We are a steel service company. We install cutting machines in the halls of structural steel fabricators, run them under contract and repair them with our own fitters. Our customers now buy plate up to 13 m long and cut it on small machines in several settings, which costs accuracy and crane time. We need an ultra-large format fibre laser cutter that takes a whole plate at once, and we will build 40 a year.

Plates come by overhead crane. Halls are dusty, work two shifts and have uneven concrete floors. The customer runs the hall as a closed laser area. Laser source, chiller, fume filter and control cabinet are existing units that stand apart. The cutting head bolts on with four M6 screws at 120 x 130 mm. Its fibre may bend to 200 mm radius where it moves and 100 mm where it lies still. Supply is 400 V three-phase; stops follow EN 60204-1.

Our works saws, welds, heat-treats, machines large and small pieces, forms sheet, casts, moulds plastics and finishes surfaces. Outside suppliers cover extrusions, forgings, electronics and standard machine elements.

| Need | Target or limit |
|---|---|
| Plate cut in one setting | 13 x 3 m |
| Plate load, evenly spread | 20 t |
| Cutting head | up to 10 kg, at least 250 mm of lift |
| Speed along and across / lifting | 80 / 30 m/min |
| Acceleration along and across | 0.7 g |
| Accuracy of cut parts | 0.3 mm in any metre |
| Plate support above floor | at most 600 mm |
| Floor area, all anchored items | 20 x 7 m |
| Floor out of level | up to 15 mm |
| Total mass, without plate | at most 15 t |
| Largest piece delivered | 5.5 m long, through a 2.3 m container door |
| Fume filter | 6,000 m³/h at 20 mbar |
| Person stepping into the path | motion stops before contact |
| Build cost, without the separate units | under €100,000 |

The designer's answer:

**A 13 m plate in a 20 m bay**

The plate has to lie still. Moving 20 t at 0.7 g takes 20,000 x 6.9 = 138 kN, and a travelling or exchange table needs 26 m of floor. So a gantry travels over a fixed table. The beds are 16 m long with a 1 m nose at each end, 18 m in all.

**Rails that do not feel the plate**

One frame for table and rails would be over 4 m wide, and slag heat and crane knocks would reach the rails. I stand two low beds beside a separate table, whose slat tips are 520 mm above the floor. Only leads join table and beds; the fume duct on the left bed faces the table across a 4 mm slit.

Mineral-cast beds would damp well, but two at 300 x 500 mm weigh about 2 x 16 x 0.15 x 2.4 = 11.5 t, too much of the 15 t. The cost aim also favours stock section: 150 x 300 x 10 mm hollow steel with a welded rail pad. Feet stand 2 m apart. With the carriage at one side a bed carries about 4.4 kN; at mid-span that bends it 4,400 x 2,000³ / (48 x 210,000 x 1.0 x 10⁸) = 0.035 mm.

Each bed is four 4 m segments. After welding and stress relief, the portal mill cuts rail seat, shoulder and joint faces in one holding. Rail and rack lie against opposite sides of the shoulder and bridge the bed joints. A loose tenon with 0.2 mm of play brings segments together; jacks then set the seats flush before six M16 screws are tightened. The jacks give 9 mm each way.

**Twenty tonnes on slats**

The table is six 2.2 m modules, so each passes the container door. Slats stand every 80 mm in slotted ribs, about 400 mm apart. Both ends of a slat overhang, so the outer two of its three ribs carry nearly all: up to 5.0 kN/m² x 0.8 x 2.2 = 8.8 kN each. A rib's 40 x 10 mm chords see about 28 MPa from overall bending and about 80 MPa across the last fume window. A middle foot takes about 14 kN; it is rated for 30 kN.

Slats, burn bars and slag pans are loose. They wear in place of the frame and lift out from above.

**Driving both ends of a 4 m gantry**

The gantry with its carriage moves about 800 kg. Driven from one side at 0.7 g, it would twist with 800 x 6.9 x 2.07 = 11 kN m, or 13 kN on guide blocks 870 mm apart. So each side has its own motor, with rack and pinion; a 13 m screw would whip, and racks join in 2 m lengths.

With motor inertia I estimate 1,300 kg to accelerate, which needs 9.0 kN. Each 14.3 N m servo, through a 7:1 gearbox and a 31.8 mm pinion radius, gives about 2,950 N rated and 7,400 N peak. At 80 m/min the motor turns at 2,800 rpm. The carriage has a 4.8 N m servo on the same ratio, 1,000 N rated and 2,500 N peak, against about 1,050 N.

The gearbox sits in a cupped, slotted plate that brings its bearings close to the teeth. A push screw sets the mesh.

**A beam that grows**

A 250 x 250 x 10 mm steel tube would be stiffer, but weighs about 330 kg and needs welded seats and stress relief. I choose a three-cell 6061 extrusion, 240 x 250 mm, at about 220 kg; 40 beams a year can carry a die. Seats and shoulders are milled from 5 mm of stock.

Between the saddles it grows 4,140 x 11 x 10⁻⁶ x 20 = 0.9 mm more than the steel and concrete below for 20 K. The left end is therefore pinned and the right end floats on two short cross guides.

**Carriage and lift**

Rails on the beam's front and top faces hold the overhanging head with two blocks each. The lift is a 20 x 10 ball screw, not a belt, since a broken belt drops the head. Its 2.4 N m motor gives 1,350 N; slide and a 10 kg head weigh about 240 N. A brake holds them. The carriage's main plates are milled or laser-cut aluminium. Covers are 2 mm steel, laser-cut and folded where needed, which takes no special tools at this volume.

**Fume from one sixth of the table**

Spread over 42 m², 6,000 m³/h draws only 0.04 m/s. Each module is therefore a zone of its own with two dampered hoods, and one open zone gets 0.24 m/s. Sheet walls part the zones, and a seventh closes the front of the first, which would otherwise draw in air through about 0.5 m². The price is about 30 m/s in the 250 x 226 mm duct.

**Fibre, hoses and leads**

The supply lines start at one inlet plate halfway along the left bed, so the long chain needs only half the travel. It has 440 mm radius and glides in a trough. The beam chain has 200 mm and the fibre's lift chain 225 mm, which respects the fibre. Bellows cover rails and racks; oilers feed the long-axis blocks and racks. Cross and lift guides are greased by hand.

**Stopping in time**

Light barriers ride on arms ahead of and behind the gantry. From 1.33 m/s, 14.8 kN stops 1,300 kg in 78 mm; 50 ms of reaction adds 67 mm. The beams look at least 450 mm ahead of the nearest cover. Motors brake first, then spring brakes hold. Polyurethane buffers must take ½ x 1,300 x 1.33² = 1,150 J if nothing brakes; their maker has to confirm this with the carriage at one side.

**Building it on site**

Anchor and level the beds, bolt in the rear tie, then fit rails and racks. Duct, trough and table modules follow, then saddles, drives, beam, carriage, leads and covers. Dowel and diamond-pin pairs locate pedestals, beam and lift housings, so a fitter can replace them without a new set-up.

**Check against the brief**

- Plate: met. Between the switches the nozzle covers 13,210 x 3,060 mm. The margins are thin: a 3 m wide plate may lie at most 30 mm off the table's middle. For crane loading it must lie against the table's front end; the carriage parked at the rear then clears it by barely 50 mm. Before release the table needs plate stops at its front end, which the model lacks.
- Load: met by calculation for an even 20 t, with at most 108 of 235 MPa in the ribs. A dropped plate is not covered. Before release, ribs, posts and feet have to be worked out for a plate that lands hard on one edge, so that the table cannot give way and tip it onto someone; this may cost thicker ribs.
- Head and lift: met, 10 kg on four M6 screws at 120 x 130 mm, and 300 mm.
- Speed and acceleration: met by calculation: 9.0 of 14.8 kN along, 1.05 of 2.5 kN across; lifting takes 30,000 / 10 = 3,000 rpm, the motor's rated speed.
- Accuracy: to be tested. The beam's first mode is estimated at only 29 Hz, the price of the light beam. At 0.7 g it gives way by 6.9 / (2π x 29)² m = 0.2 mm; drive and guide errors have to be added, and the beam stiffened if the sum passes 0.3 mm.
- Plate support: met, 520 mm.
- Floor area: open until the fence is drawn; about 18.0 x 6.4 m with the stop posts but without the fence, which has to fit into what is left.
- Floor level: met for the beds, with 18 mm of adjustment, and for the table on its levelling feet, which screw out 15 mm. The chain trough's stands have no adjustment; the fitters pack them up with steel shims, which are not in the parts list yet.
- Mass: to be added up again. The estimate is 13 t, without the fence or thicker ribs.
- Delivery: met. An end segment is 5.0 m long, a module 2.2 m wide.
- Fume: to be tested, because of the duct speed, once the pressure loss is worked out against 20 mbar.
- Stopping: missed. Between the arms about 145 mm is a hand sum, still to be tested, and a person walking towards the gantry at 1.6 m/s covers another 270 mm in the 0.17 s it takes; that leaves 40 of the 450 mm, and nothing for an outstretched arm. Over the beds and beside them, the arms' own tips and the left junction box can reach a person who has not broken a beam. Before release the machine needs a fence round it, still within 20 x 7 m, with interlocked gates that stop the drives until they are reset from outside; the crane then has to lift plates over it.
- EN 60204-1: category 1 stop chosen; to be tested. The motors run from the 400 V supply through their drives.
- Two shifts in dust: not shown. Guides and racks are covered, but their life and the ball screw's must be calculated.
- Cost: not costed; a priced parts list must be held against the €100,000. Stock sections, folded sheet and repeated modules serve it.

Two more weak spots: the left switch box passes only 20 mm over the fume hoods, and the long beam rails have 0.5 mm of room round each screw, so their hole pitch must be checked on receipt.

The model does not yet have the fence with its interlocked gates, the plate stops or the shims, and its ribs, posts and feet are still those for an even 20 t, not for a dropped plate.

design.py (build123d, millimetres) builds the pieces and their assembly, and ends with product, the parts list, where each made piece names the folder of its shop programs. Part 1 of 6:

FILE: design.py
"""Ground-rail fibre laser cutter for plate of 13 x 3 m: two side beds, a free slat table, a gantry, a carriage and a lift."""

import math
from collections import namedtuple

from build123d import *


UP, DOWN, FRONT, REAR, LEFT, RIGHT = (0, 0, 1), (0, 0, -1), (0, -1, 0), (0, 1, 0), (-1, 0, 0), (1, 0, 0)
BOTH = (-1, 1)
SHEET = 2  # all covers; their inside bend radius is the same
EDGE_BREAK = 0.3
CLEAR = {3: 3.4, 4: 4.5, 5: 5.5, 6: 6.6, 8: 9, 10: 11, 12: 13.5, 16: 17.5}
PITCH = {3: 0.5, 4: 0.7, 5: 0.8, 6: 1, 8: 1.25, 10: 1.5, 12: 1.75, 16: 2, 20: 2.5, 24: 3}
COUNTERBORE = {5: (10, 7.5), 6: (11, 6.5), 8: (15, 9), 12: (20, 13)}
LEAD_IN = 0.4
DOWEL, DOWEL_LENGTH, DOWEL_SEAT = 6, 30, 5.97
BIG_DOWEL, BIG_DOWEL_LENGTH, BIG_DOWEL_SEAT = 12, 40, 11.97
# Of two pins between two pieces, one is a round dowel and one a diamond pin, which lets the holes' distance differ by 0.15 each way
DIAMOND_PLAY, DIAMOND_HEAD = 0.06, {DOWEL: (1, 4), BIG_DOWEL: (2, 8)}  # land and waist
LEAD_HOLE = 14  # takes a round grommet
CLINCH_HOLE = 5.4  # takes an M4 self-clinching nut
SENSOR = 12  # M12 x 1 proximity switches

Y_RANGE, Y_OVERRUN = (-130, 13320), 120
X_RANGE, X_OVERRUN = (-100, 3100), 70
Z_RANGE = (-178, 122)  # the nozzle stops 2 above the slats

# Profile rail guides to ISO 12090: sizes 35, 25 and 20
Guide = namedtuple("Guide", "width height pitch screw bore sink block_w block_l top gap holes tap tap_depth")
Y_GUIDE = Guide(34, 29, 80, 8, 9, (14, 12), 70, 112, 55, 7.5, (50, 50), 8, 13)
X_GUIDE = Guide(23, 22, 60, 6, 7, (11, 9), 48, 84, 40, 5.5, (35, 35), 6, 9)
Z_GUIDE = Guide(20, 17.5, 60, 5, 6, (9.5, 8.5), 44, 78, 30, 4.6, (32, 36), 5, 7)

# Rack and pinion, module 2 helical, grade 6; both are drawn to their pitch lines
RACK_W, RACK_H, RACK_BORE, RACK_HOLE_X, RACK_PITCH, MESH_GAP = 22, 24, 7, 8, 125, 0.2
RACK_L = 2000  # 300 teeth, so that the pitch runs on over each butt
PINION_TURN = 200
PINION_R = PINION_TURN / math.tau
PINION_FACE, PINION_HUB_D = 24, 54
RATIO = 7

# Planetary gearboxes of sizes 115 and 90, servo motors with 180, 130 and 80 flanges
Motor = namedtuple("Motor", "flange flange_t pilot circle screw shaft shaft_l length")
Y_MOTOR = Motor(180, 18, 114.3, 200, 12, 35, 65, 236)
X_MOTOR = Motor(130, 12, 110, 145, 8, 22, 55, 196)
Z_MOTOR = Motor(80, 8, 70, 90, 5, 19, 35, 160)
Stub = namedtuple("Stub", "d end shoulder shoulder_d teeth screw screw_depth")  # splines to DIN 5480, centre thread to DIN 332
SPLINE_MODULE = 1.25
Gearbox = namedtuple("Gearbox", "flange pilot circle screw stub height reach plate slots slot_screw drop")
Y_GEARBOX = Gearbox(115, 110, 130, 8, Stub(32, 43, 14, 40, 24, 12, 28), 100, 53, (140, 250), (90, 216), 10, 36)
X_GEARBOX = Gearbox(90, 80, 100, 6, Stub(22, 36, 12, 30, 16, 8, 19), 90, 44, (110, 210), (80, 170), 8, 26)
GEAR_PLATE_T, MESH_PLAY, CUP_ROOM, CUP_CORNER, WINDOW_CORNER = 12, 3, 3, 11, 9
PUSH_BLOCK, PUSH_GAP, PUSH_Z, PUSH_HOLES = (20, 60, 18), 5, 8, 40

# Side beds; x runs outward from a bed's middle
BED_X, BED_FRONT, BED_TOP = 2035, -1200, 430
SEGMENT, SEGMENT_COUNT = 4000, 4
BED_REAR = BED_FRONT + SEGMENT * SEGMENT_COUNT
BED_W, BED_H, BED_WALL, BED_CORNER = 150, 300, 10, 16
MILL_STOCK = 5  # at least, on the seats and joint faces of beds, pedestals and beam, which are cut on the portal mill
PAD_W, PAD_T = 110, 29.5
PAD_SHOULDER = 4.5
TUBE_Z = BED_TOP - PAD_T - BED_H / 2
TUBE_LOW = TUBE_Z - BED_H / 2
RAIL_X, RACK_X = -35, 9
Y_RACK_FRONT, Y_RACK_COUNT = 300, 7  # racks and rails bridge the joints of the bed
JOINT_W, JOINT_T, JOINT_BOLTS, JOINT_VENT = 260, 19.5, (212, 110), 30
END_T = 20
# The tenon brings two segments together within its play; jacks and adjusters set their rail seats flush before the joint's bolts are tightened
TENON, TENON_R, TENON_T, MORTISE_DEPTH, TENON_PLAY = (80, 180), 12, 23.5, 12, 0.2
LEDGE_X, LEDGE, LEDGE_T, LEDGE_LOW = 165, (40, 50), 5, 421
INNER_LEDGE_W, NOSE_INNER_LEDGE_W, INNER_LEDGE_H = 60, 40, 30  # the bellows run between the upright legs of the two ledges
INNER_LEDGE_X = -(PAD_W / 2 + INNER_LEDGE_W)
INNER_LEDGE_SETBACK = 1.5  # its sawn ends stay clear of the noses and the joint faces
LEDGE_ARM, LEDGE_ARM_Y = (40, 10), (-1900, 0, 1900)
LEDGE_FLOOR = (80, SEGMENT / 2)  # shuts the gap under the pinion and catches the oil
NOSE, NOSE_T, NOSE_TIP_Z = 1000, 8, 360
CAP_IN, CAP_TOP = -110, 545
LUG_Y, LUG_T = -95, 15
LUG_OUTLINE = [(0, 240), (28, 240), (28, 262), (55, 262), (55, 352), (28, 352), (28, 378), (0, 378)]
STOP, STOP_SEAT, STOP_SCREWS, STOP_DOWELS = (60, 140, 80), (66, 180, 25), (34, 100), 44
STOP_AT, Y_BUFFER = (88, 468), (70, 100)  # two buffers take the 1150 J of a gantry that is not braked
CAM_X, CAM_TOP, SENSE_GAP = -130, 457, 2
CAM_BAR = (25, 200, 10)  # holds the switch through the overrun and the buffer's stroke
CAM_NEAR, CAM_FAR = CAM_X + CAM_BAR[0] / 2, CAM_X - CAM_BAR[0] / 2
CAM_OUTLINE = [(-BED_W / 2, 290), (-BED_W / 2, 380), (CAM_NEAR, 410), (CAM_NEAR, CAM_TOP - CAM_BAR[2]), (CAM_FAR, CAM_TOP - CAM_BAR[2]), (CAM_FAR, 390)]

# Bellows. A pleat opens to twice its depth less 8, so a Y pack reaches 15600 and an X pack 3680.
# They stand drawn back for service; at work their free frames are screwed to the saddle caps and pressed onto the carriage's hook strips.
Bellows = namedtuple("Bellows", "width height length pleats pleat wall lip screws")
Y_BELLOWS, Y_BELLOWS_X = Bellows(268, 114, 1212, 300, 30, 32, 16, 180), 26
X_BELLOWS = Bellows(330, 255, 435, 115, 20, 22, 8, 200)
BELLOWS_FRAME, LIP_SCREWS, LIP_SLOT = 14, 120, (24, 4.5)
RIDER_T, RIDER_SPACING = 5, 128
SIDE_RIDER_Z, SIDE_RIDER_PLAY, LOOP_STRIP_T = (110, 140), 1, 2
FRAME_ROOM = 3  # between a stiff end frame and the ledges or guide blocks

# Feet
FOOT_Y = (-1000, 1000)
BASE_PLATE, ANCHORS = (430, 350, 20), (370, 290)
FOOT_PLATE, JACK_X, JACK_LENGTH, HOLD_Y = (330, 210, 25), 125, 90, 50
HOLD_HOLE, HOLD_STUD = 26, 130  # a foot shifts 5 each way and rises or sinks 9
GUSSET, GUSSET_Y = (80, 80, 10), 90
ADJUSTER, ADJUSTER_TOP_W, ADJUSTER_AT, ADJUSTER_SCREW_L, FOOT_EARS = (90, 100, 25), 36, (105, 145), 80, (120, 320)

# Rear tie
TIE_Y, TIE_TUBE, TIE_SPACING, TIE_SPACER_X = 14400, (80, 80, 5), 130, 640
TIE_PLATE, TIE_T, TIE_BOLTS = (220, 240), 25, (160, 180)

# Fume duct inside the left bed. Each table module is a zone with two hoods; the open zone draws about 6000 m3/h at 0.02 bar
DUCT_SIDE, DUCT_TOP, DUCT_FRONT, DUCT_STEP = -1860, 280, -1075, 10
FRONT_DUCT = (170, 160)
DUCT, DUCT_L, DUCT_GAP = (254, 230), 1100, 2  # welded in pairs, one pair a zone
PORT, PORT_X = (140, 540), -43
HOOD, HOOD_AT = (250, 600, 190), (-760, 340)
DAMPER_X, DAMPER_T, DAMPER_PLAY, DAMPER_SCREWS, DAMPER_LEAD = 45, 30, 1, 400, (0, -70)
BLADE, BLADE_COUNT, BLADE_AXLE, BLADE_PLAY = (440, 52, 2), 3, (8, 470), 0.2
DUCT_FLANGE, DUCT_FLANGE_T, DUCT_BAND = 25, 5, (50, 1)  # the duct to the filter is bolted to the flange
DUCT_BRACKET_Y, DUCT_BRACKET_Z, DUCT_BRACKET_T = (-1055, *range(-700, 13000, 1000)), (195, 380), 10
DUCT_LUG, DUCT_BOLTS = (60, 5), [(-40, 215), (-40, 255)]

# Energy chains: radius on the centre line, straight runs to the moving and the fixed end
Chain = namedtuple("Chain", "width height radius moving fixed side link screw")
Y_CHAIN, Y_CHAIN_AT = Chain(150, 50, 440, 975, 7815, 14, 100, 5), (-2390, -675, 555)
X_CHAIN, X_CHAIN_AT = Chain(130, 45, 200, 1650, 180, 10, 80, 5), (1750, 645, 222.5)
FIBRE_CHAIN, FIBRE_CHAIN_AT = Chain(50, 30, 225, 220, 275, 7, 24, 3), (0, 122, 800)
GAS_CHAIN, GAS_CHAIN_AT = Chain(50, 30, 200, 88, 122, 7, 24, 3), (-98, 97, 564)
CHAIN_BAR, CHAIN_END = 4, 15
TRAY_W, TRAY_H = 200, 40
TROUGH = (158, 130)  # the Y chain's long upper run sinks into it and glides on the lower run, with 4 of side play
Y_TRAY, Y_TRAY_COUNT, Y_TRAY_FRONT = 1620, 5, -950
Y_TRAY_FLOOR = Y_CHAIN_AT[2] - Y_CHAIN.radius - Y_CHAIN.height / 2
SOLE, SOLE_AHEAD, STAND_TUBE, STAND_Y = (245, 300, 20), 100, (60, 60, 3), (-760, 400)
GLIDE_COUNT, GLIDE_RISE, ANCHOR_ACCESS = 3, Y_CHAIN.height, 40  # raised trays carry the upper run on beyond the fixed end

# Inlet plate beside the trough
INLET_AT, INLET_PLATE, INLET_SOLES, INLET_SOLE_X, INLET_ROWS = (-2900, 7270), (880, 140, 6), 580, -70, (70, 124)
Fitting = namedtuple("Fitting", "thread across length bore")
MOTOR_SOCKET, SIGNAL_SOCKET, COAX_SOCKET = Fitting(25, 32, 30, 21), Fitting(16, 19, 16, 12), Fitting(16, 19, 18, 10)
WATER_UNION, GAS_UNION = Fitting(16, 22, 22, 8), Fitting(16, 22, 30, 10)
FITTINGS = (MOTOR_SOCKET, SIGNAL_SOCKET, COAX_SOCKET, WATER_UNION, GAS_UNION)
FITTING_SHANK, FITTING_PITCH, FIBRE_HOLE = 14, 1.5, 50  # the fibre's plug passes its hole
INLET_PORTS = {"stops": (-345, 0, SIGNAL_SOCKET), "front dampers": (-305, 0, SIGNAL_SOCKET), "rear dampers": (-265, 0, SIGNAL_SOCKET),
               "height": (-225, 0, COAX_SOCKET), "focus": (-185, 0, SIGNAL_SOCKET), "nitrogen": (-135, 0, GAS_UNION), "oxygen": (-85, 0, GAS_UNION),
               "water out": (-35, 0, WATER_UNION), "fibre": (30, 0, None), "water in": (95, 0, WATER_UNION),
               "Z": (280, 0, MOTOR_SOCKET), "X": (340, 0, MOTOR_SOCKET), "carriage": (400, 0, SIGNAL_SOCKET), "gantry": (190, 1, SIGNAL_SOCKET),
               "left Y": (250, 1, MOTOR_SOCKET), "right arm": (305, 1, SIGNAL_SOCKET), "right Y": (360, 1, MOTOR_SOCKET), "left arm": (415, 1, SIGNAL_SOCKET)}

# Earth studs and emergency stop posts
EARTH_BOSS, EARTH_LUG, EARTH_Y, EARTH_Z, TABLE_EARTHS = (30, 20), (16, 2, 30), (6860, 13400), 305, 2000
STATION_AT = [(-3050, 14000), (2800, 14000), (2800, 7300), (2800, 600)]  # 500 clear of all that moves
STATION, STATION_FLOOR, STATION_SCREWS, STATION_GLANDS = (68, 68, 53), 9, 54, (28, 12, 25)
STATION_POST, STATION_PLATE = 1000, (70, 70, 8)

# Slat table
TABLE_W, TABLE_TOP, SLAT_TOP = 3200, 480, 520
MODULE, MODULE_COUNT = 2200, 6
TOP_RAIL, LOW_RAIL, POST = (50, 110, 5), (80, 80, 5), (70, 50, 5)
LOW_RAIL_Z = 150
POST_LOW, POST_TOP = LOW_RAIL_Z + LOW_RAIL[1] / 2, TABLE_TOP - TOP_RAIL[1]
POST_X, POST_INSET = (-1560, 0, 1560), 5
LINK_X, LINK_SLEEVE, RAIL_CAP_T = (-1320, -370, 370, 1320), (14, 20), 3
RIB_X, RIB_T, RIB_TOP, RIB_INSET = (-1200, -800, -400, 400, 800, 1200), 10, 475, 10
SLAT_L, SLAT_H, SLAT_T, SLAT_PITCH, SLAT_ROWS, SLAT_PLAY = 1580, 80, 5, 80, 27, 0.6
SLAT_X, SLAT_EAR, TOOTH_COUNT, TOOTH_H, TOOTH_TIP = 805, 50, 40, 22, 2
LEG_BOSS, LEVELLER_STUD = (55, 55, 45), 20
RIB_WINDOW, RIB_WINDOW_PITCH, RIB_WINDOW_COUNT, RIB_WINDOW_AT = (250, 170), 290, 5, (255, 315)
SIDE_SHEET, SIDE_PORT_RIM = (2180, 220), 10
BURN_BAR_T, BURN_BAR_PLAY = 10, 5  # loose bars that the cut wears in place of the frame
SLAG_TRAY_L, SLAG_TRAY_DEPTH, SLAG_TRAY_T, SLAG_TRAY_SLOPE, SLAG_TRAY_PLAY = 2090, 50, 3, 60, 8
HAND_HOLE, LINK_NOTCH = (100, 25), (32, 19)  # a tray is lifted out past the link bolts

# Saddles and pedestals; x runs outward from a saddle's middle
SADDLE_X, SADDLE_W, SADDLE_Y, SADDLE_T = 2070, 250, (-18, 998), 24
SADDLE_LOW = BED_TOP + Y_GUIDE.top
SADDLE_TOP, SADDLE_MID = SADDLE_LOW + SADDLE_T, SADDLE_LOW + SADDLE_T / 2
Y_BLOCK_X, Y_BLOCK_Y = BED_X + RAIL_X - SADDLE_X, (50, 320, 920)
Y_DRIVE_AT = (BED_X + RACK_X + RACK_W + PINION_R - SADDLE_X, 715)
STRIKER, STRIKER_SCREWS = (70, 100, 50), (36, 50)
PEDESTAL_Y, PEDESTAL_PLATE, PEDESTAL_T = 320, (SADDLE_W, 396), 19.5
PEDESTAL_TUBE, PEDESTAL_TOP = (200, 300, 10), 810
PEDESTAL_BOLTS, PEDESTAL_DOWEL_X, HEAD_RELIEF, VENT = (90, 350), 45, 18, 60
COVER_LOW, COVER_TOP, PEDESTAL_COVER_TOP, COVER_GAP = 477, 561, 945, 0.5
RAMP = ((75, COVER_TOP), (118, 602))
COVER_SCREWS, SKIRT_SCREW_Y, PANEL_SCREWS = 160, (140, 600, 960), 240
VENT_Y, VENT_Z, VENT_SLOT = (720, 770, 820, 870), 521, (40, 14)  # a key reaches the push screw through the first slot
MANIFOLD, MANIFOLD_AT, MANIFOLD_SCREWS, MANIFOLD_T, OIL_Z = (72, 30, 45), (30, 543), 92, 4, 472
CAP_POST_X, CAP_POST_Y, STANDOFF_STUD = 110, (545, 615, 815), 8
GEARBOX_GAP = (176, 780)
SWITCH_BOX, SWITCH_BOX_Y, SWITCH_BOX_TOP, SWITCH_BOX_LIP = (118, 380, 145), 335, 635, 26
SWITCH_BRACKET, SWITCH_BRACKET_Z, SWITCH_SCREWS = (58, 80, 4), 470, 56
END_HOOD_Y, END_HOOD_L, END_HOOD_Z = 270, 510, (945, 1217)
END_HOOD_REACH, END_HOOD_TOP, END_HOOD_EAR, END_HOOD_SCREWS = 257, 85, 1120, (200, 1100)
ARM, ARM_L, ARM_Z, ARM_SCREWS, ARM_PLUG = (40, 80, 4), 2490, 975, (390, 30), (4, 14)
ARM_PAD = (10, 430, 60)
ARM_LEAD_Y, OILER = 300, (100, 90, 170)
BARRIER, BARRIER_Y, BARRIER_SCREWS = (36, 40, 160), 1200, 44
SHELF_T, SHELF_TONGUE, SHELF_AT, SHELF_SCREWS, SKIRT_ROOM = 12, (15, 106), (68, 58), 66, 6
GANTRY_BOX, GANTRY_BOX_Y, GANTRY_BOX_LOW, GANTRY_BOX_SCREWS = (300, 790, 103), 125, SADDLE_TOP + SHELF_T, (240, 680)
GANTRY_BOX_X = -(SADDLE_X + SADDLE_W / 2 + SHEET + SKIRT_ROOM + GANTRY_BOX[0] / 2)
GANTRY_LID_LIP, GANTRY_BOARD_Y, ENTRY, ENTRY_Z = 24, 120, (110, 30), 48
CHAIN_BRACKET, CHAIN_BRACKET_SCREWS = (275, 90, 8), (50, 1075)
BOARD, BOARD_HOLES, SPACER = (130, 60, 1.6), (120, 50), (7, 8)
BOARD_BOX, BOARD_BOX_WALL, BOARD_BOX_SCREWS = (160, 80, 45), 3, (146, 66)
SOCKETS = {"J1": (-33, 20), "J2": (13, 20), "J4": (-39, -20), "J5": (-13, -20), "J6": (13, -20), "J7": (39, -20)}

# Beam; y runs back from its front rail seat, z up from its underside
BEAM_Y, BEAM_Z, BEAM_L, BEAM_D, BEAM_H = 160, 870, 4370, 240, 250
BEAM_OUTLINE = [(4, 8), (12, 0), (52, 0), (56, 4), (188, 4), (192, 0), (232, 0), (240, 8), (240, 238), (232, 246), (224, 246), (220, 250), (188.5, 250),
                (188.5, 254), (180, 254), (176, 246), (149, 246), (145, 250), (60, 250), (60, 254), (50, 254), (50, 250), (12, 250), (4, 242),
                (4, 139), (0, 135), (0, 103.5), (-4, 103.5), (-4, 95), (4, 91)]
BEAM_VOIDS = [[(16, 20), (113, 20), (48, 228), (16, 228), (16, 145), (22, 139), (22, 91), (16, 85)], [(122, 22), (187, 228), (57, 228)],
              [(131, 20), (228, 20), (228, 85), (222, 91), (222, 139), (228, 145), (228, 228), (196, 228)]]
BEAM_SHOULDER = 4  # each rail and the rack lie against one
BEAM_FLOOR, BEAM_ROOF, BEAM_MID = 20, 228, 122
FRONT_RAIL_Z, TOP_RAIL_Y, X_RAIL_L = 115, 200, 3640
X_RACK_Y = 60
BEAM_BOLTS, BEAM_ACCESS = (80, 180), 25
BEAM_DOWEL_X, SEAT_DOWEL_LENGTH = 60, 70  # a dowel and a diamond pin in each shoe keep the gantry square
BEAM_END_SCREWS = [(BEAM_MID - 109, FRONT_RAIL_Z), (BEAM_MID + 109, FRONT_RAIL_Z), (BEAM_MID - 70, 237), (BEAM_MID + 70, 237)]
END_PLATE, END_PLATE_Z, END_PLATE_T = 440, (948, 1211), 15
SHOE, CROSS_RAIL_L, CROSS_RAILS, CROSS_BLOCKS = (220, 320, 20), 220, 254, 110
X_STOP, X_STOP_Y, X_STOP_SCREWS, X_STOP_DOWELS = (100, 50, 50), 120, (12, 88), (37, 63)
X_BUFFER, X_BUFFER_DROP = (50, 50), 22  # takes the 135 J of a carriage that is not braked
BUFFER_PLATE, BUFFER_PLATE_Z, BUFFER_PLATE_SCREWS = (20, 70), (-48, 12), 52
X_CAM, X_CAM_Y, X_CAM_SCREWS = (120, 20, 12), 27, 80
X_TRAY_L, X_TRAY_END, X_TRAY_Y, X_BRACKET_X, X_BRACKET, X_BRACKET_SCREWS = 1990, 1800, 560, (-1450, -450, 450, 1450), (70, 10), 40

# Carriage; y runs back from the lift base's face, z up from 900 above the floor
CARRIAGE_AT = (-1500, 100, 900)
CARRIAGE_W, PLATE_T = 260, 20
BEAM_DY, BEAM_DZ = BEAM_Y - CARRIAGE_AT[1], BEAM_Z - CARRIAGE_AT[2]
LIFT_BASE_Z, FRONT_BLOCKS, TOP_BLOCKS = (15, 545), 204, 160
TOP_PLATE_LOW, TOP_PLATE_REAR = BEAM_DZ + BEAM_H + X_GUIDE.top, 310
TOP_PLATE_MID, TOP_PLATE_TOP = TOP_PLATE_LOW + PLATE_T / 2, TOP_PLATE_LOW + PLATE_T
TOP_PLATE_SCREW_X, TOP_PLATE_DOWELS = (-105, 0, 105), 70
X_DRIVE_Y = BEAM_DY + X_RACK_Y + RACK_W + PINION_R
CHEEK_T, CHEEK_FRONT_Z, CHEEK_FOOT_Y = 12, (330, 510), (60, 140)
HOOK_STRIP_T, HOOK_STRIP_Y = 3, (25, 305)
DECK_Y, DECK_LOW, DECK_T, DECK_SCREW_Y = (275, 768), 390, 10, (292, 560, 735)
DECK_TOP = DECK_LOW + DECK_T
CHEEK_OUTLINE = [(PLATE_T, TOP_PLATE_TOP), (TOP_PLATE_REAR, TOP_PLATE_TOP), (TOP_PLATE_REAR, 335), (712, 335), (750, 370), (750, DECK_LOW), (270, DECK_LOW), (90, 540), (PLATE_T, 540)]
ANCHOR_X, ANCHOR_H, ANCHOR_SCREW_X, ANCHOR_NOTCH = (-128, 32), 150, (-70, 15), (-88, 38)
CARRIAGE_BOARD_AT, VALVE, VALVE_AT, VALVE_SCREWS = (89, 425), (70, 100, 70), (-75, 500), 84
Z_RAILS, Z_RAIL_L, Z_RAIL_MID, Z_BLOCK_Z = 130, 520, 280, (249, 371)
Z_GROOVE = (21, 2)  # each rail lies against the outer wall of its groove
SCREW_Y, SCREW_D, SCREW_LEAD, SCREW_END = -35, 20, 10, (12, 515)
BEARING = (15, 35, 15.9)  # 3202 double-row angular contact
BEARING_PROUD, BEARING_FLOAT = 0.2, 0.5  # the upper cap clamps its outer ring; the lower ring floats each way
HOUSING, HOUSING_EAR, HOUSING_T, HOUSING_BORE, HOUSING_SCREWS = (48, 25), (82, 25), 28, 28, (68, 14)
HOUSING_FACE_Z = (LIFT_BASE_Z[0] + 2, 478)
HOUSING_DOWELS, MOUNT_DOWELS = 40, 50  # they set screw and motor in line; the nut seat is tightened last
CAP, CAP_T, CAP_BORE, CAP_SCREWS, LOCK_NUT = 44, 5, 29, 33, (25, 10)
BALL_NUT, NUT_FLANGE, NUT_CIRCLE = (36, 45), (58, 44, 10), 47  # DIN 69051 flange nut, 20 x 10
NUT_SEAT, NUT_SEAT_TOP, NUT_SEAT_SCREWS = (76, 62, 40), 300, (58, 22)
COUPLING, COUPLING_Z = (40, 45), 497
MOUNT_W, MOUNT_FRONT, MOUNT_T, MOUNT_SCREWS = 130, -78, 15, 100
Z_SENSOR_AT, Z_FLAG, Z_FLAG_SCREWS = (25, 405), (25, 40, 3), 20
SLIDE_W, SLIDE_FRONT, SLIDE_Z, SLIDE_WEB, SLIDE_CHANNEL = 180, -80, (-105, 410), 12, 86
SLIDE_POCKET, SLIDE_POCKET_X, SLIDE_POCKET_Z, SLIDE_POCKET_DEPTH = (32, 80), 66, (-50, 45, 140), 25
ADAPTER, ADAPTER_Z, ADAPTER_SCREWS = (176, 300, 20), 50, (156, 100)
HEAD, HEAD_SCREWS, HEAD_EAR_T, NOZZLE_Z = (100, 110, 300), (120, 130), 8, -200
HEAD_Y = SLIDE_FRONT - ADAPTER[2] - HEAD[1] / 2
MAST_T, MAST_SCREWS, MAST_SCREW_Z = 8, (44, 50), 365
MAST_OUTLINE = [(-35, 325), (35, 325), (35, 635), (-35, 635), (-35, 526), (-128, 526), (-128, 472), (-35, 472)]
RED_COVER_Y, RED_COVER_Z, RED_COVER_R, RED_NOTCH, RED_SCREW_Z, RED_SCREW_Y = (-250, -58), (300, 510), 14, (90, 16), (320, 380), -68
RED_CHAIN_GAP = (-124, 468)  # in its left wall
GUARD_FRONT, GUARD_TOP, GUARD_SCREW_Z = -70, 498, (40, 470)
BOX_LOW, BOX_TOP, BOX_CHAMFER, BOX_SCREWS = 328, 570, 52, [(50, 480), (660, 362)]
BELLY_POSTS, BELLY_POST_Y = 100, 360
BOX_REAR = DECK_Y[1] + SHEET
BOX_SHOULDER = ((BOX_REAR, 520), (738, 552))
THUMB_SCREW_AT, BACK_TAB, TAB_RELIEF = (752, 488), (40, 30), 3
BOX_WINDOW, BOX_SLOT, BOX_SLOT_AT = ((574, 716), (396, 510)), (60, 14), (120, 400)
LID_TOP, LID_H, LID_SCREW_Y, LID_SCREW_Z = 612, 58, (-30, 350, 710), 562
LID_FRONT, LID_SLOT_X, LID_SLOT_END = -50, (-124, 48), 372
WING_TIP, WING_Y, WING_Z, WING_LIP, WING_SCREW_Y = 380, (-5, 300), (60, 325), 34, (90, 250)
WING_SCREW_Z, WING_FOOT, WING_FOOT_Z = WING_Z[1] + 22, 24, (85, 200)
SHIELD, SHIELD_Z, SHIELD_LAP, SHIELD_SCREWS = (120, 200, 6), 170, 24, 160


# Features and outlines that many pieces share

def grid(dx, dy, nx=2, ny=2, at=(0, 0)):
    return [(at[0] + (i - (nx - 1) / 2) * dx, at[1] + (j - (ny - 1) / 2) * dy) for i in range(nx) for j in range(ny)]


def row(pitch, length):
    count = round(length / pitch)
    return [(i - (count - 1) / 2) * pitch for i in range(count)]


def square(circle, at=(0, 0)):
    """Four holes on a bolt circle, at the corners of a square flange."""
    return grid(circle / math.sqrt(2), circle / math.sqrt(2), at=at)


def diagonal(dx, dy):
    return [(s * dx / 2, s * dy / 2) for s in BOTH]


def span(size, middle=0):
    return middle - size / 2, middle + size / 2


def at_x(x, points):
    return [(x, y, z) for y, z in points]


def at_y(y, points):
    return [(x, y, z) for x, z in points]


def at_z(z, points):
    return [(x, y, z) for x, y in points]


def facing(way, points):
    return [Plane(origin=p, z_dir=way).location for p in points]


def block(xs, ys, zs, mode=Mode.ADD):
    with Locations((min(xs), min(ys), min(zs))):
        Box(*(abs(b - a) for a, b in (xs, ys, zs)), align=Align.MIN, mode=mode)


def bosses(d, height, way, points, mode=Mode.ADD):
    with Locations(*facing(way, points)):
        Cylinder(d / 2, height, align=(Align.CENTER, Align.CENTER, Align.MIN), mode=mode)


def disc(d, low, high, mode=Mode.ADD):
    bosses(d, high - low, UP, [(0, 0, low)], mode)


def holes(d, depth, way, points, counterbore=None):
    """Holes into the face that looks along way."""
    with Locations(*facing(way, points)):
        for across, deep in [(d, depth), counterbore] if counterbore else [(d, depth)]:
            Cylinder(across / 2, deep, align=(Align.CENTER, Align.CENTER, Align.MAX), mode=Mode.SUBTRACT)


def countersinks(d, way, points):
    with Locations(*facing(way, points)):
        Cone(d / 4, d / 2, d / 4, align=(Align.CENTER, Align.CENTER, Align.MAX), mode=Mode.SUBTRACT)


def outline(points, plane=Plane.XY):
    with BuildSketch(plane) as sketch:
        with BuildLine():
            Polyline(*points, close=True)
        make_face()
    return sketch.sketch


def slots(size, points, plane=Plane.XY):
    with BuildSketch(plane) as sketch:
        with Locations(*points):
            SlotOverall(*size)
    return sketch.sketch


def windows(size, corner, points, plane=Plane.XY):
    with BuildSketch(plane) as sketch:
        with Locations(*points):
            RectangleRounded(*size, corner)
    return sketch.sketch


def folded(points, plane, t=SHEET, radius=None):
    """The section of a folded sheet: one face runs through the points, and the metal lies to its left."""
    corners, radius = [Vector(p) for p in points], radius or t
    ways = [(b - a).normalized() for a, b in zip(corners, corners[1:])]
    lefts = [Vector(-w.Y, w.X) for w in (ways[0], *ways, ways[-1])]
    others = [p + (m + n) * (t / (1 + m.dot(n))) for p, m, n in zip(corners, lefts, lefts[1:])]
    with BuildSketch(plane) as sketch:
        Polygon(*corners, *others[::-1], align=None)
        for near, far, a, b in zip(corners[1:], others[1:], ways, ways[1:]):
            outside, inside = (near, far) if a.cross(b).Z > 0 else (far, near)
            fillet(sketch.vertices().sort_by_distance(inside)[0], radius)
            fillet(sketch.vertices().sort_by_distance(outside)[0], radius + t)
    return sketch.sketch


def flange(middle, length, out, way, height):
    """A flange folded toward way on the edge that looks out; middle is that edge's middle, on the sheet's outer face."""
    with BuildSketch(Plane(origin=middle, x_dir=out, z_dir=Vector(out).cross(Vector(way)))) as section:
        with Locations((0, 2 * SHEET)):
            Circle(2 * SHEET)
            Circle(SHEET, mode=Mode.SUBTRACT)
        Rectangle(2 * SHEET, 2 * SHEET, align=Align.MIN, mode=Mode.INTERSECT)
        with Locations((SHEET, 2 * SHEET)):
            Rectangle(SHEET, height - 2 * SHEET, align=Align.MIN)
    extrude(section.sketch, length / 2, both=True)


FOLD = 2 * SHEET  # what a square fold takes off a flat


def box_tube(section, length, corner=None):
    """Hollow section along y."""
    width, height, wall = section
    corner = corner or 1.6 * wall
    with BuildPart() as tube:
        with BuildSketch(Plane.XZ):
            RectangleRounded(width, height, corner)
            RectangleRounded(width - 2 * wall, height - 2 * wall, corner - wall, mode=Mode.SUBTRACT)
        extrude(amount=length / 2, both=True)
    return tube.part


def flat_plate(width, length, t):
    with BuildPart() as plate:
        with BuildSketch():
            Rectangle(width, length)
        extrude(amount=t)
    return plate.part


def upright_plate(points, t, plane=Plane.XZ):
    with BuildPart() as plate:
        extrude(outline(points, plane), t / 2, both=True)
    return plate.part


def channel(width, height, length, t=SHEET):
    """Folded channel along y, open at the top."""
    with BuildPart() as trough:
        extrude(folded([(-width / 2, height), (-width / 2, 0), (width / 2, 0), (width / 2, height)], Plane.XZ, t), length / 2, both=True)
    return trough.part


# Side beds

COVER_Y = (SADDLE_Y[0] - SHEET, SADDLE_Y[1] + SHEET)
BED_TUBE_L = SEGMENT - 2 * JOINT_T
PAD_SHOULDER_X = (RAIL_X + Y_GUIDE.width / 2, RACK_X)
Y_RAIL_HOLES = [(RAIL_X, y) for y in row(Y_GUIDE.pitch, SEGMENT)]
Y_RACK_HOLES = [(RACK_X + RACK_HOLE_X, y) for y in row(RACK_PITCH, SEGMENT)]
JOINT_HOLES = grid(*JOINT_BOLTS, 2, 3)
JACK_HOLES = [(s * JACK_X, 0) for s in BOTH]
HOLD_HOLES = [(s * JACK_X, s * HOLD_Y) for s in BOTH]
ANCHOR_HOLES = [(s * ANCHORS[0] / 2, -s * ANCHORS[1] / 2) for s in BOTH]
ADJUSTER_Z = TUBE_LOW - FOOT_PLATE[2] / 2 - BASE_PLATE[2]
NOSE_L = NOSE - NOSE_T
NOSE_SLOPE = math.degrees(math.atan2(NOSE_TIP_Z - TUBE_LOW, NOSE_L))
Y_BELLOWS_LOW = LEDGE_LOW + LEDGE_T
Y_BELLOWS_HOLES = grid(Y_BELLOWS.screws, 0, 2, 1, (Y_BELLOWS_X, Y_BELLOWS_LOW + Y_BELLOWS.height - Y_BELLOWS.wall / 2))
STOP_Y = {e: end + travel + e * (Y_BUFFER[1] + STOP[1] / 2) for e, end, travel in zip(BOTH, COVER_Y, Y_RANGE)}
STOP_LOW = BED_TOP - PAD_T + STOP_SEAT[2]
STOP_DOWEL_HOLES, STOP_BUFFER_HOLE = grid(0, STOP_DOWELS, 1, 2), [(0, -STOP[1] / 2, STOP_AT[1] - STOP_LOW)]
LEDGE_FLOOR_Y = [BED_FRONT + (i + 0.5) * LEDGE_FLOOR[1] for i in range(2 * SEGMENT_COUNT)]
TIE_L = 2 * (BED_X - BED_W / 2 - 2 * TIE_T)


def make_bed_tube():
    return box_tube((BED_W, BED_H, BED_WALL), BED_TUBE_L, BED_CORNER)


def make_rail_pad():
    """Rail and rack lie against the two sides of its shoulder, which are milled in one holding with their seats."""
    with BuildPart() as pad:
        block(span(PAD_W), span(SEGMENT), (-PAD_T, 0))
        block(PAD_SHOULDER_X, span(SEGMENT), (0, PAD_SHOULDER))
        holes(Y_GUIDE.screw, 20, UP, at_z(0, Y_RAIL_HOLES))
        holes(6, 19, UP, at_z(0, Y_RACK_HOLES))
    return pad.part


def joint_plate(bolt_hole):
    """Its back, on z = 0, is welded to the tube."""
    with BuildPart() as plate:
        add(flat_plate(JOINT_W, BED_H, JOINT_T))
        extrude(windows(TENON, TENON_R, [(0, 0)], Plane.XY.offset(JOINT_T)), -MORTISE_DEPTH, mode=Mode.SUBTRACT)
        disc(JOINT_VENT, 0, JOINT_T, Mode.SUBTRACT)
        holes(bolt_hole, JOINT_T, UP, at_z(JOINT_T, JOINT_HOLES))
    return plate.part


def make_tenon_plate():
    return joint_plate(18)


def make_mortise_plate():
    return joint_plate(16)


def make_tenon():
    """A loose key, shut in between the two plates of a joint."""
    with BuildPart() as tenon:
        with BuildSketch():
            RectangleRounded(TENON[0] - TENON_PLAY, TENON[1] - TENON_PLAY, TENON_R)
        extrude(amount=TENON_T)
        chamfer(tenon.edges().group_by(Axis.Z)[-1], 1)
    return tenon.part


def make_bed_end():
    return flat_plate(BED_W, BED_H, END_T)


def ledge(length, section=LEDGE):
    width, height = section
    return upright_plate([(0, 0), (width, 0), (width, LEDGE_T), (LEDGE_T, LEDGE_T), (LEDGE_T, height), (0, height)], length)


def make_ledge():
    return ledge(SEGMENT)


def make_nose_ledge():
    return ledge(NOSE_L)


def make_inner_ledge():
    return ledge(SEGMENT - 2 * INNER_LEDGE_SETBACK, (INNER_LEDGE_W, INNER_LEDGE_H))


def make_nose_inner_ledge():
    return ledge(NOSE_L, (NOSE_INNER_LEDGE_W, INNER_LEDGE_H))


def make_ledge_arm():
    return flat_plate(LEDGE_X - PAD_W / 2, *LEDGE_ARM)


def make_ledge_floor(stop_y=None):
    with BuildPart() as floor:
        block((PAD_W / 2, PAD_W / 2 + LEDGE_FLOOR[0]), span(LEDGE_FLOOR[1]), span(SHEET))
        if stop_y:
            block((0, PAD_W / 2 + STOP_SEAT[0] + 1), span(STOP_SEAT[1] + 2, stop_y), span(SHEET), Mode.SUBTRACT)
    return floor.part


def make_front_ledge_floor():
    return make_ledge_floor(STOP_Y[-1] - LEDGE_FLOOR_Y[0])


def make_rear_ledge_floor():
    return make_ledge_floor(STOP_Y[1] - LEDGE_FLOOR_Y[-1])


def make_nose_side():
    return upright_plate([(JOINT_T - END_T, TUBE_LOW), (JOINT_T - END_T, BED_TOP - NOSE_T), (-NOSE_L, BED_TOP - NOSE_T), (-NOSE_L, NOSE_TIP_Z)], NOSE_T, Plane.YZ)


def make_nose_deck():
    return flat_plate(BED_W - NOSE_T, NOSE_L, NOSE_T)


def make_nose_belly():
    """It stops short of both ends, which vents the nose."""
    return flat_plate(BED_W - 2 * NOSE_T, round(math.hypot(NOSE_L, NOSE_TIP_Z - TUBE_LOW)) - 10, NOSE_T)


def make_nose_cap():
    half, low = BED_W / 2, NOSE_TIP_Z - 4
    with BuildPart() as cap:
        extrude(outline([(-half, low), (half, low), (half, LEDGE_LOW), (LEDGE_X, LEDGE_LOW), (LEDGE_X, CAP_TOP), (CAP_IN, CAP_TOP), (CAP_IN, LEDGE_LOW), (-half, LEDGE_LOW)], Plane.XZ), NOSE_T / 2, both=True)
        holes(CLEAR[6], NOSE_T, FRONT, at_y(-NOSE_T / 2, Y_BELLOWS_HOLES))
    return cap.part


def make_lifting_lug():
    return upright_plate(LUG_OUTLINE, LUG_T)


def make_stop_seat():
    """Welded beside the pad, below its seats."""
    with BuildPart() as seat:
        block(span(STOP_SEAT[0]), span(STOP_SEAT[1]), (-STOP_SEAT[2], 0))
        holes(12, STOP_SEAT[2], UP, at_z(0, grid(*STOP_SCREWS)))
        holes(BIG_DOWEL_SEAT, STOP_SEAT[2], UP, at_z(0, STOP_DOWEL_HOLES))
    return seat.part


def make_y_stop():
    with BuildPart() as stop:
        add(flat_plate(*STOP))
        holes(CLEAR[12], STOP[2], UP, at_z(STOP[2], grid(*STOP_SCREWS)), COUNTERBORE[12])
        holes(BIG_DOWEL, 24, DOWN, at_z(0, STOP_DOWEL_HOLES))
        holes(12, 32, FRONT, STOP_BUFFER_HOLE)
    return stop.part


def make_y_cam():
    return upright_plate(CAM_OUTLINE, LUG_T)


def make_y_cam_bar():
    return flat_plate(*CAM_BAR)


def make_base_plate():
    with BuildPart() as plate:
        with BuildSketch():
            RectangleRounded(*BASE_PLATE[:2], 5)
        extrude(amount=BASE_PLATE[2])
        holes(18, BASE_PLATE[2], UP, at_z(BASE_PLATE[2], ANCHOR_HOLES))
        holes(16, BASE_PLATE[2], UP, at_z(BASE_PLATE[2], HOLD_HOLES))
    return plate.part


def make_foot_plate():
    with BuildPart() as plate:
        with BuildSketch():
            RectangleRounded(*FOOT_PLATE[:2], 5)
            RectangleRounded(*FOOT_EARS, 5)
        extrude(amount=-FOOT_PLATE[2])
        holes(24, FOOT_PLATE[2], UP, at_z(0, JACK_HOLES))
        holes(HOLD_HOLE, FOOT_PLATE[2], UP, at_z(0, HOLD_HOLES))
    return plate.part


def make_gusset():
    reach, height, t = GUSSET
    return upright_plate([(0, 0), (reach, 0), (reach, t), (t, height), (0, height)], t)


def make_adjuster():
    """Its screw pushes the foot across the bed."""
    width, height, t = ADJUSTER
    half = [(width / 2, 0), (ADJUSTER_TOP_W / 2, height / 2), (ADJUSTER_TOP_W / 2, height)]
    with BuildPart() as lug:
        extrude(outline(half + [(-x, z) for x, z in half[::-1]], Plane.XZ), t / 2, both=True)
        holes(12, ADJUSTER_TOP_W, RIGHT, [(ADJUSTER_TOP_W / 2, 0, ADJUSTER_Z)])
    return lug.part


def tie_plate(bolt_hole):
    with BuildPart() as plate:
        with BuildSketch(Plane.YZ):
            RectangleRounded(*TIE_PLATE, 5)
        extrude(amount=TIE_T / 2, both=True)
        holes(bolt_hole, TIE_T, RIGHT, at_x(TIE_T / 2, grid(*TIE_BOLTS)))
    return plate.part


def make_tie_pad():
    return tie_plate(16)


def make_tie_plate():
    return tie_plate(18)


def make_tie_tube():
    return box_tube(TIE_TUBE, TIE_L)


def make_tie_spacer():
    return box_tube(STAND_TUBE, TIE_SPACING - TIE_TUBE[1])


# Fume duct and chain tray

DUCT_STUB = DUCT_STEP - SHEET - DUCT_FRONT
DAMPER_HOLES = grid(0, DAMPER_SCREWS, 1, 2, (DAMPER_X, 0))
Y_TRAY_Y = [Y_TRAY_FRONT + (i + 0.5) * Y_TRAY for i in range(Y_TRAY_COUNT)]
GLIDE_Y = [Y_TRAY_Y[-1] + (i + 1) * Y_TRAY for i in range(GLIDE_COUNT)]
STAND_H = Y_TRAY_FLOOR - SHEET - SOLE[2]
Y_CHAIN_HOLES = [s * (Y_CHAIN.width - Y_CHAIN.side) / 2 for s in BOTH]
Y_FIXED_END, Y_MOVING_END = Y_CHAIN_AT[1] + Y_CHAIN.fixed, Y_CHAIN_AT[1] + Y_CHAIN.moving


def make_duct_floor():
    return channel(DUCT[0], DUCT[1] / 2, DUCT_L)


def make_duct():
    """The upper half, lying on its back."""
    with BuildPart() as half:
        add(make_duct_floor())
        extrude(windows(PORT, 20, [(-PORT_X, HOOD_AT[1] - DUCT_STEP - DUCT_L / 2)]), SHEET, mode=Mode.SUBTRACT)
    return half.part


def make_front_duct():
    return channel(FRONT_DUCT[0], FRONT_DUCT[1] - SHEET, DUCT_STUB)


def make_front_duct_floor():
    return flat_plate(FRONT_DUCT[0], DUCT_STUB, SHEET)


def make_duct_cap():
    return flat_plate(*FRONT_DUCT, SHEET)


def make_duct_step():
    """Joins the narrow front duct to the wide one."""
    with BuildPart() as plate:
        add(flat_plate(*DUCT, SHEET))
        extrude(windows([size - 20 for size in FRONT_DUCT], 10, [((FRONT_DUCT[0] - DUCT[0]) / 2, (DUCT[1] - FRONT_DUCT[1]) / 2)]), SHEET, mode=Mode.SUBTRACT)
    return plate.part


def make_duct_outlet():
    width, height = DUCT
    with BuildPart() as frame:
        with BuildSketch():
            RectangleRounded(width + 2 * DUCT_FLANGE, height + 2 * DUCT_FLANGE, 5)
            RectangleRounded(width - 2 * SHEET, height - 2 * SHEET, SHEET, mode=Mode.SUBTRACT)
        extrude(amount=DUCT_FLANGE_T)
        holes(CLEAR[8], DUCT_FLANGE_T, DOWN, at_z(0, grid((width + DUCT_FLANGE) / 2, height + DUCT_FLANGE, 3, 2)))
    return frame.part


def make_duct_bracket():
    with BuildPart() as bracket:
        block((BED_W / 2 - BED_X - DUCT_SIDE, -DUCT_GAP), span(DUCT_BRACKET_T), DUCT_BRACKET_Z)
        holes(8, DUCT_BRACKET_T, REAR, at_y(DUCT_BRACKET_T / 2, DUCT_BOLTS))
    return bracket.part


def make_duct_lug(section=DUCT):
    reach, t = DUCT_LUG
    with BuildPart() as lug:
        block((-reach, 0), (0, t), (DUCT_TOP - section[1] + FOLD, DUCT_TOP - FOLD))
        holes(CLEAR[8], t, FRONT, at_y(0, DUCT_BOLTS))
    return lug.part


def make_front_duct_lug():
    return make_duct_lug(FRONT_DUCT)


def make_fume_hood():
    """Its corners are welded shut."""
    depth, length, height = HOOD
    with BuildPart() as hood:
        block((FOLD - depth / 2, depth / 2), span(length - 2 * FOLD), (-SHEET, 0))
        flange((FOLD - depth / 2, 0, 0), length - 2 * FOLD, LEFT, DOWN, height)
        for s in BOTH:
            flange((FOLD / 2, s * (length / 2 - FOLD), 0), depth - FOLD, (0, s, 0), DOWN, height)
        holes(CLEAR[5], SHEET, UP, at_z(0, DAMPER_HOLES))
        holes(LEAD_HOLE, length, FRONT, at_y(-length / 2, [DAMPER_LEAD]))
    return hood.part


def make_chain_tray():
    with BuildPart() as tray:
        add(channel(*TROUGH, Y_TRAY))
        holes(ANCHOR_ACCESS, SHEET, UP, [(0, y - SOLE_AHEAD, SHEET) for y in (STAND_Y[1], STAND_Y[0] + Y_TRAY)])
    return tray.part


def make_inlet_tray():
    with BuildPart() as tray:
        add(make_chain_tray())
        holes(CLEAR[5], SHEET, UP, [(x, Y_FIXED_END - CHAIN_END - Y_TRAY_Y[-1], SHEET) for x in Y_CHAIN_HOLES])
    return tray.part


def make_tray_sole():
    with BuildPart() as sole:
        add(flat_plate(*SOLE))
        holes(18, SOLE[2], DOWN, [(0, 0, 0)])
    return sole.part


def make_tray_stand():
    return box_tube(STAND_TUBE, STAND_H)


def make_glide_stand():
    return box_tube(STAND_TUBE, STAND_H + GLIDE_RISE)


def inlet_holes(*kinds):
    return [(-INLET_PLATE[2] / 2, y, INLET_ROWS[tier]) for y, tier, kind in INLET_PORTS.values() if kind in kinds]


def make_inlet_plate():
    length, height, t = INLET_PLATE
    with BuildPart() as plate:
        block(span(t), span(length), (SOLE[2], SOLE[2] + height))
        for kind in FITTINGS:
            holes(kind.thread, t, LEFT, inlet_holes(kind))
        holes(FIBRE_HOLE, t, LEFT, inlet_holes(None))
    return plate.part


def make_button_post():
    return box_tube(STAND_TUBE, STATION_POST)


def make_button_plate():
    with BuildPart() as plate:
        add(flat_plate(*STATION_PLATE))
        holes(4, STATION_PLATE[2], DOWN, at_z(0, diagonal(STATION_SCREWS, STATION_SCREWS)))
    return plate.part

def make_earth_boss():
    with BuildPart() as boss:
        disc(EARTH_BOSS[0], -EARTH_BOSS[1], 0)
        holes(8, EARTH_BOSS[1], UP, [(0, 0, 0)])
    return boss.part


# Slat table

SLAT_Y = row(SLAT_PITCH, SLAT_PITCH * SLAT_ROWS)
SLAT_LOW = SLAT_TOP - SLAT_H
CROSS_TUBE_L = TABLE_W - 2 * RAIL_CAP_T
BAY_EDGES = [LOW_RAIL[0] / 2, *[edge for x in RIB_X if x > 0 for edge in span(RIB_T, x)], TABLE_W / 2 - LOW_RAIL[0]]
BAYS = list(zip(BAY_EDGES[::2], BAY_EDGES[1::2]))


def make_top_cross_rail():
    with BuildPart() as rail:
        add(box_tube(TOP_RAIL, CROSS_TUBE_L))
        holes(LINK_SLEEVE[1], TOP_RAIL[0], RIGHT, [(TOP_RAIL[0] / 2, x, 0) for x in LINK_X])
    return rail.part


def make_top_long_rail():
    return box_tube(TOP_RAIL, MODULE - 2 * TOP_RAIL[0])


def make_low_cross_rail():
    return box_tube(LOW_RAIL, CROSS_TUBE_L)


def make_low_long_rail():
    return box_tube(LOW_RAIL, MODULE - 2 * LOW_RAIL[0])


def make_link_sleeve():
    """Keeps the link bolt from crushing the rail."""
    with BuildPart() as sleeve:
        disc(LINK_SLEEVE[1], *span(TOP_RAIL[0]))
        disc(LINK_SLEEVE[0], *span(TOP_RAIL[0]), Mode.SUBTRACT)
    return sleeve.part


def rail_cap(section):
    width, height, wall = section
    with BuildPart() as cap:
        with BuildSketch(Plane.YZ):
            RectangleRounded(width, height, 1.6 * wall)
        extrude(amount=RAIL_CAP_T / 2, both=True)
    return cap.part


def make_top_rail_cap():
    return rail_cap(TOP_RAIL)


def make_low_rail_cap():
    return rail_cap(LOW_RAIL)


def make_table_post():
    return box_tube(POST, POST_TOP - POST_LOW)


def make_leg_boss():
    with BuildPart() as boss:
        block(span(LEG_BOSS[0]), span(LEG_BOSS[1]), (-LEG_BOSS[2], 0))
        holes(LEVELLER_STUD, LEG_BOSS[2], UP, [(0, 0, 0)])
    return boss.part


def make_comb_rib():
    """Fume passes through its windows; its slots stay bare and earth the slats."""
    end, shoulder = MODULE / 2 - RIB_INSET, MODULE / 2 - TOP_RAIL[0]
    half = [(end, POST_LOW), (end, POST_TOP), (shoulder, POST_TOP), (shoulder, RIB_TOP)]
    with BuildPart() as rib:
        with BuildSketch(Plane.YZ):
            Polygon(*half, *[(-y, z) for y, z in half[::-1]], align=None)
            with Locations(*[(y, SLAT_LOW) for y in SLAT_Y]):
                Rectangle(SLAT_T + SLAT_PLAY, SLAT_H, align=(Align.CENTER, Align.MIN), mode=Mode.SUBTRACT)
        extrude(amount=RIB_T / 2, both=True)
        extrude(windows(RIB_WINDOW, 20, grid(RIB_WINDOW_PITCH, 0, RIB_WINDOW_COUNT, 1, RIB_WINDOW_AT), Plane.YZ), RIB_T, both=True, mode=Mode.SUBTRACT)
    return rib.part


def make_side_sheet():
    with BuildPart() as sheet:
        block(span(SHEET), span(SIDE_SHEET[0]), span(SIDE_SHEET[1], (POST_LOW + POST_TOP) / 2))
    return sheet.part


def make_port_sheet():
    """Its ports face the hoods across a slit of 4, so that table and bed stay apart."""
    port = (HOOD[1] - 2 * SIDE_PORT_RIM, POST_TOP - DUCT_TOP)
    with BuildPart() as sheet:
        add(make_side_sheet())
        extrude(windows(port, 10, [(y, (POST_TOP + DUCT_TOP) / 2) for y in HOOD_AT], Plane.YZ), SHEET, both=True, mode=Mode.SUBTRACT)
    return sheet.part


def make_zone_wall():
    return flat_plate(TABLE_W - 2 * RIB_INSET, POST_TOP - POST_LOW - 2 * COVER_GAP, SHEET)


def make_cross_burn_bar():
    return flat_plate(2 * TOP_RAIL[0], TABLE_W / 2 - BURN_BAR_PLAY, BURN_BAR_T)


def make_long_burn_bar():
    return flat_plate(TOP_RAIL[0], MODULE - 2 * (TOP_RAIL[0] + BURN_BAR_PLAY), BURN_BAR_T)


def make_slat():
    """Black with mill scale. Its ears reach over the long rails, which keep it from sliding."""
    pitch, end, ear = SLAT_L / TOOTH_COUNT, SLAT_L / 2, TABLE_TOP + 1 - SLAT_LOW
    tooth = [(TOOTH_TIP / 2, SLAT_H), (-TOOTH_TIP / 2, SLAT_H), (-pitch / 2, SLAT_H - TOOTH_H)]
    teeth = [(x + dx, z) for x in row(pitch, SLAT_L)[::-1] for dx, z in tooth]
    inner, outer = TOP_RAIL[0] / 2 + 1 - SLAT_X, end - SLAT_EAR + 4
    return upright_plate([(-end, ear + BURN_BAR_T), (inner, ear + BURN_BAR_T), (inner, 0), (outer, 0), (outer, ear), (end, ear), (end, SLAT_H - TOOTH_H), *teeth], SLAT_T)


def make_slag_tray(bay=BAYS[1]):
    """A pan that hangs by its lips between the low cross rails, which keep it in place."""
    width, t, depth = bay[1] - bay[0] - SLAG_TRAY_PLAY, SLAG_TRAY_T, SLAG_TRAY_DEPTH
    rim = MODULE / 2 - LOW_RAIL[0] - 1
    floor = rim - depth / math.tan(math.radians(SLAG_TRAY_SLOPE))
    half, wall = [(floor, 0), (rim, depth), (SLAG_TRAY_L / 2, depth)], math.floor(floor - 2 * t)
    with BuildPart() as tray:
        extrude(folded([(-y, z) for y, z in half[::-1]] + half, Plane.YZ, t), width / 2 - 2 * t, both=True)
        add(channel(width, depth, 2 * wall, t))
        for s in BOTH:
            extrude(outline([(-wall, 2 * t), (wall, 2 * t), (rim - t, depth), (t - rim, depth)], Plane.YZ.offset(s * (width - t) / 2)), t / 2, both=True)
            end = Plane(Pos(0, s * (floor + rim) / 2, depth / 2) * Rot(s * SLAG_TRAY_SLOPE, 0, 0))
            extrude(slots(HAND_HOLE, [(0, s * 2 * t)], end), 2 * t, both=True, mode=Mode.SUBTRACT)
            for x in (x for x in LINK_X if bay[0] < x < bay[1]):
                block(span(LINK_NOTCH[0], x - sum(bay) / 2), span(2 * LINK_NOTCH[1], s * SLAG_TRAY_L / 2), (0, 2 * depth), Mode.SUBTRACT)
    return tray.part


def make_middle_slag_tray():
    return make_slag_tray(BAYS[0])


def make_side_slag_tray():
    return make_slag_tray(BAYS[-1])


# Saddles and pedestals

SADDLE_SIDE = SADDLE_W / 2
Y_BLOCK_HOLES = [p for y in Y_BLOCK_Y for p in grid(*Y_GUIDE.holes, at=(Y_BLOCK_X, y))]
PEDESTAL_HOLES = grid(*PEDESTAL_BOLTS, 3, 2)
PEDESTAL_DOWELS = [(PEDESTAL_DOWEL_X, s * PEDESTAL_BOLTS[1] / 2) for s in BOTH]
PEDESTAL_L = PEDESTAL_TOP - SADDLE_TOP - 2 * PEDESTAL_T
PEDESTAL_FACE = PEDESTAL_PLATE[1] / 2 + SHEET
PEDESTAL_SCREW_Z = PEDESTAL_TOP - PEDESTAL_T / 2
SHOE_Y = BEAM_Y + BEAM_MID
CROSS_RAIL_HOLES = [(x, s * CROSS_RAILS / 2) for s in BOTH for x in row(X_GUIDE.pitch, CROSS_RAIL_L)]
CROSS_BLOCK_AT = grid(CROSS_BLOCKS, CROSS_RAILS)
SHOE_HOLES = [p for at in CROSS_BLOCK_AT for p in grid(*X_GUIDE.holes, at=at)]
BEAM_HOLES = grid(*BEAM_BOLTS, 3, 2)
BEAM_DOWELS, SEAT_DOWELS = diagonal(2 * BEAM_DOWEL_X, BEAM_BOLTS[1]), diagonal(CROSS_BLOCKS, CROSS_RAILS)
STRIKER_AT = [(BED_X + STOP_AT[0] - SADDLE_X, end - e * STRIKER[1] / 2) for e, end in zip(BOTH, COVER_Y)]
LIP_HOLES = grid(LIP_SCREWS, 0, 2, 1, (0, Y_BELLOWS_LOW + Y_BELLOWS.height + Y_BELLOWS.lip / 2))
CAP_HOLES = grid(COVER_SCREWS, 0, 2, 1, (0, SADDLE_MID))
CAP_POST_HOLES = [(s * CAP_POST_X, y) for s in BOTH for y in CAP_POST_Y]
SKIRT_HOLES = [(y, SADDLE_MID) for y in SKIRT_SCREW_Y]
SWITCH_HOLES = grid(SWITCH_SCREWS, 0, 2, 1, (SWITCH_BOX_Y, SADDLE_MID))
SWITCH_BOX_HOLES = grid(PANEL_SCREWS, 0, 2, 1, (0, SWITCH_BOX_LIP - 10))
SWITCH_REACH = SADDLE_X - SADDLE_SIDE - SHEET - BED_X - CAM_X
SHELF_HOLES = grid(SHELF_SCREWS, SHELF_SCREWS, at=SHELF_AT)
GANTRY_BOARD_HOLES = grid(*BOARD_HOLES, at=(0, GANTRY_BOARD_Y))
GANTRY_LID_HOLES = grid(PANEL_SCREWS, 0, 2, 1, (0, GANTRY_BOX[2] - 12))
END_HOOD_X = BEAM_L / 2 + END_PLATE_T + SHEET - SADDLE_X
END_HOOD_HOLES = grid(END_HOOD_SCREWS[0], 0, 2, 1, (0, END_HOOD_SCREWS[1]))
CHAIN_BRACKET_HOLES = grid(CHAIN_BRACKET_SCREWS[0], 0, 2, 1, (0, CHAIN_BRACKET_SCREWS[1]))
BARRIER_HOLES = grid(2 * BARRIER_Y, BARRIER_SCREWS)
X_BELLOWS_LOW = END_PLATE_Z[1] - 1 - X_BELLOWS.height
X_BELLOWS_HOLES = grid(X_BELLOWS.screws, 0, 2, 1, (BEAM_Y + BEAM_D / 2 - END_HOOD_Y, X_BELLOWS_LOW + X_BELLOWS.height - X_BELLOWS.wall / 2))
END_PLATE_HOLES = [(BEAM_Y + y - END_HOOD_Y, BEAM_Z + z) for y, z in BEAM_END_SCREWS]


def push_block_x(gearbox):
    return gearbox.plate[0] / 2 + PUSH_GAP + PUSH_BLOCK[0] / 2


def cup_window(gearbox):
    """Lets the cup of a gearbox plate through, with room to set the mesh."""
    return gearbox.plate[0] + 2 * (CUP_ROOM + MESH_PLAY), gearbox.plate[0] + 2 * CUP_ROOM
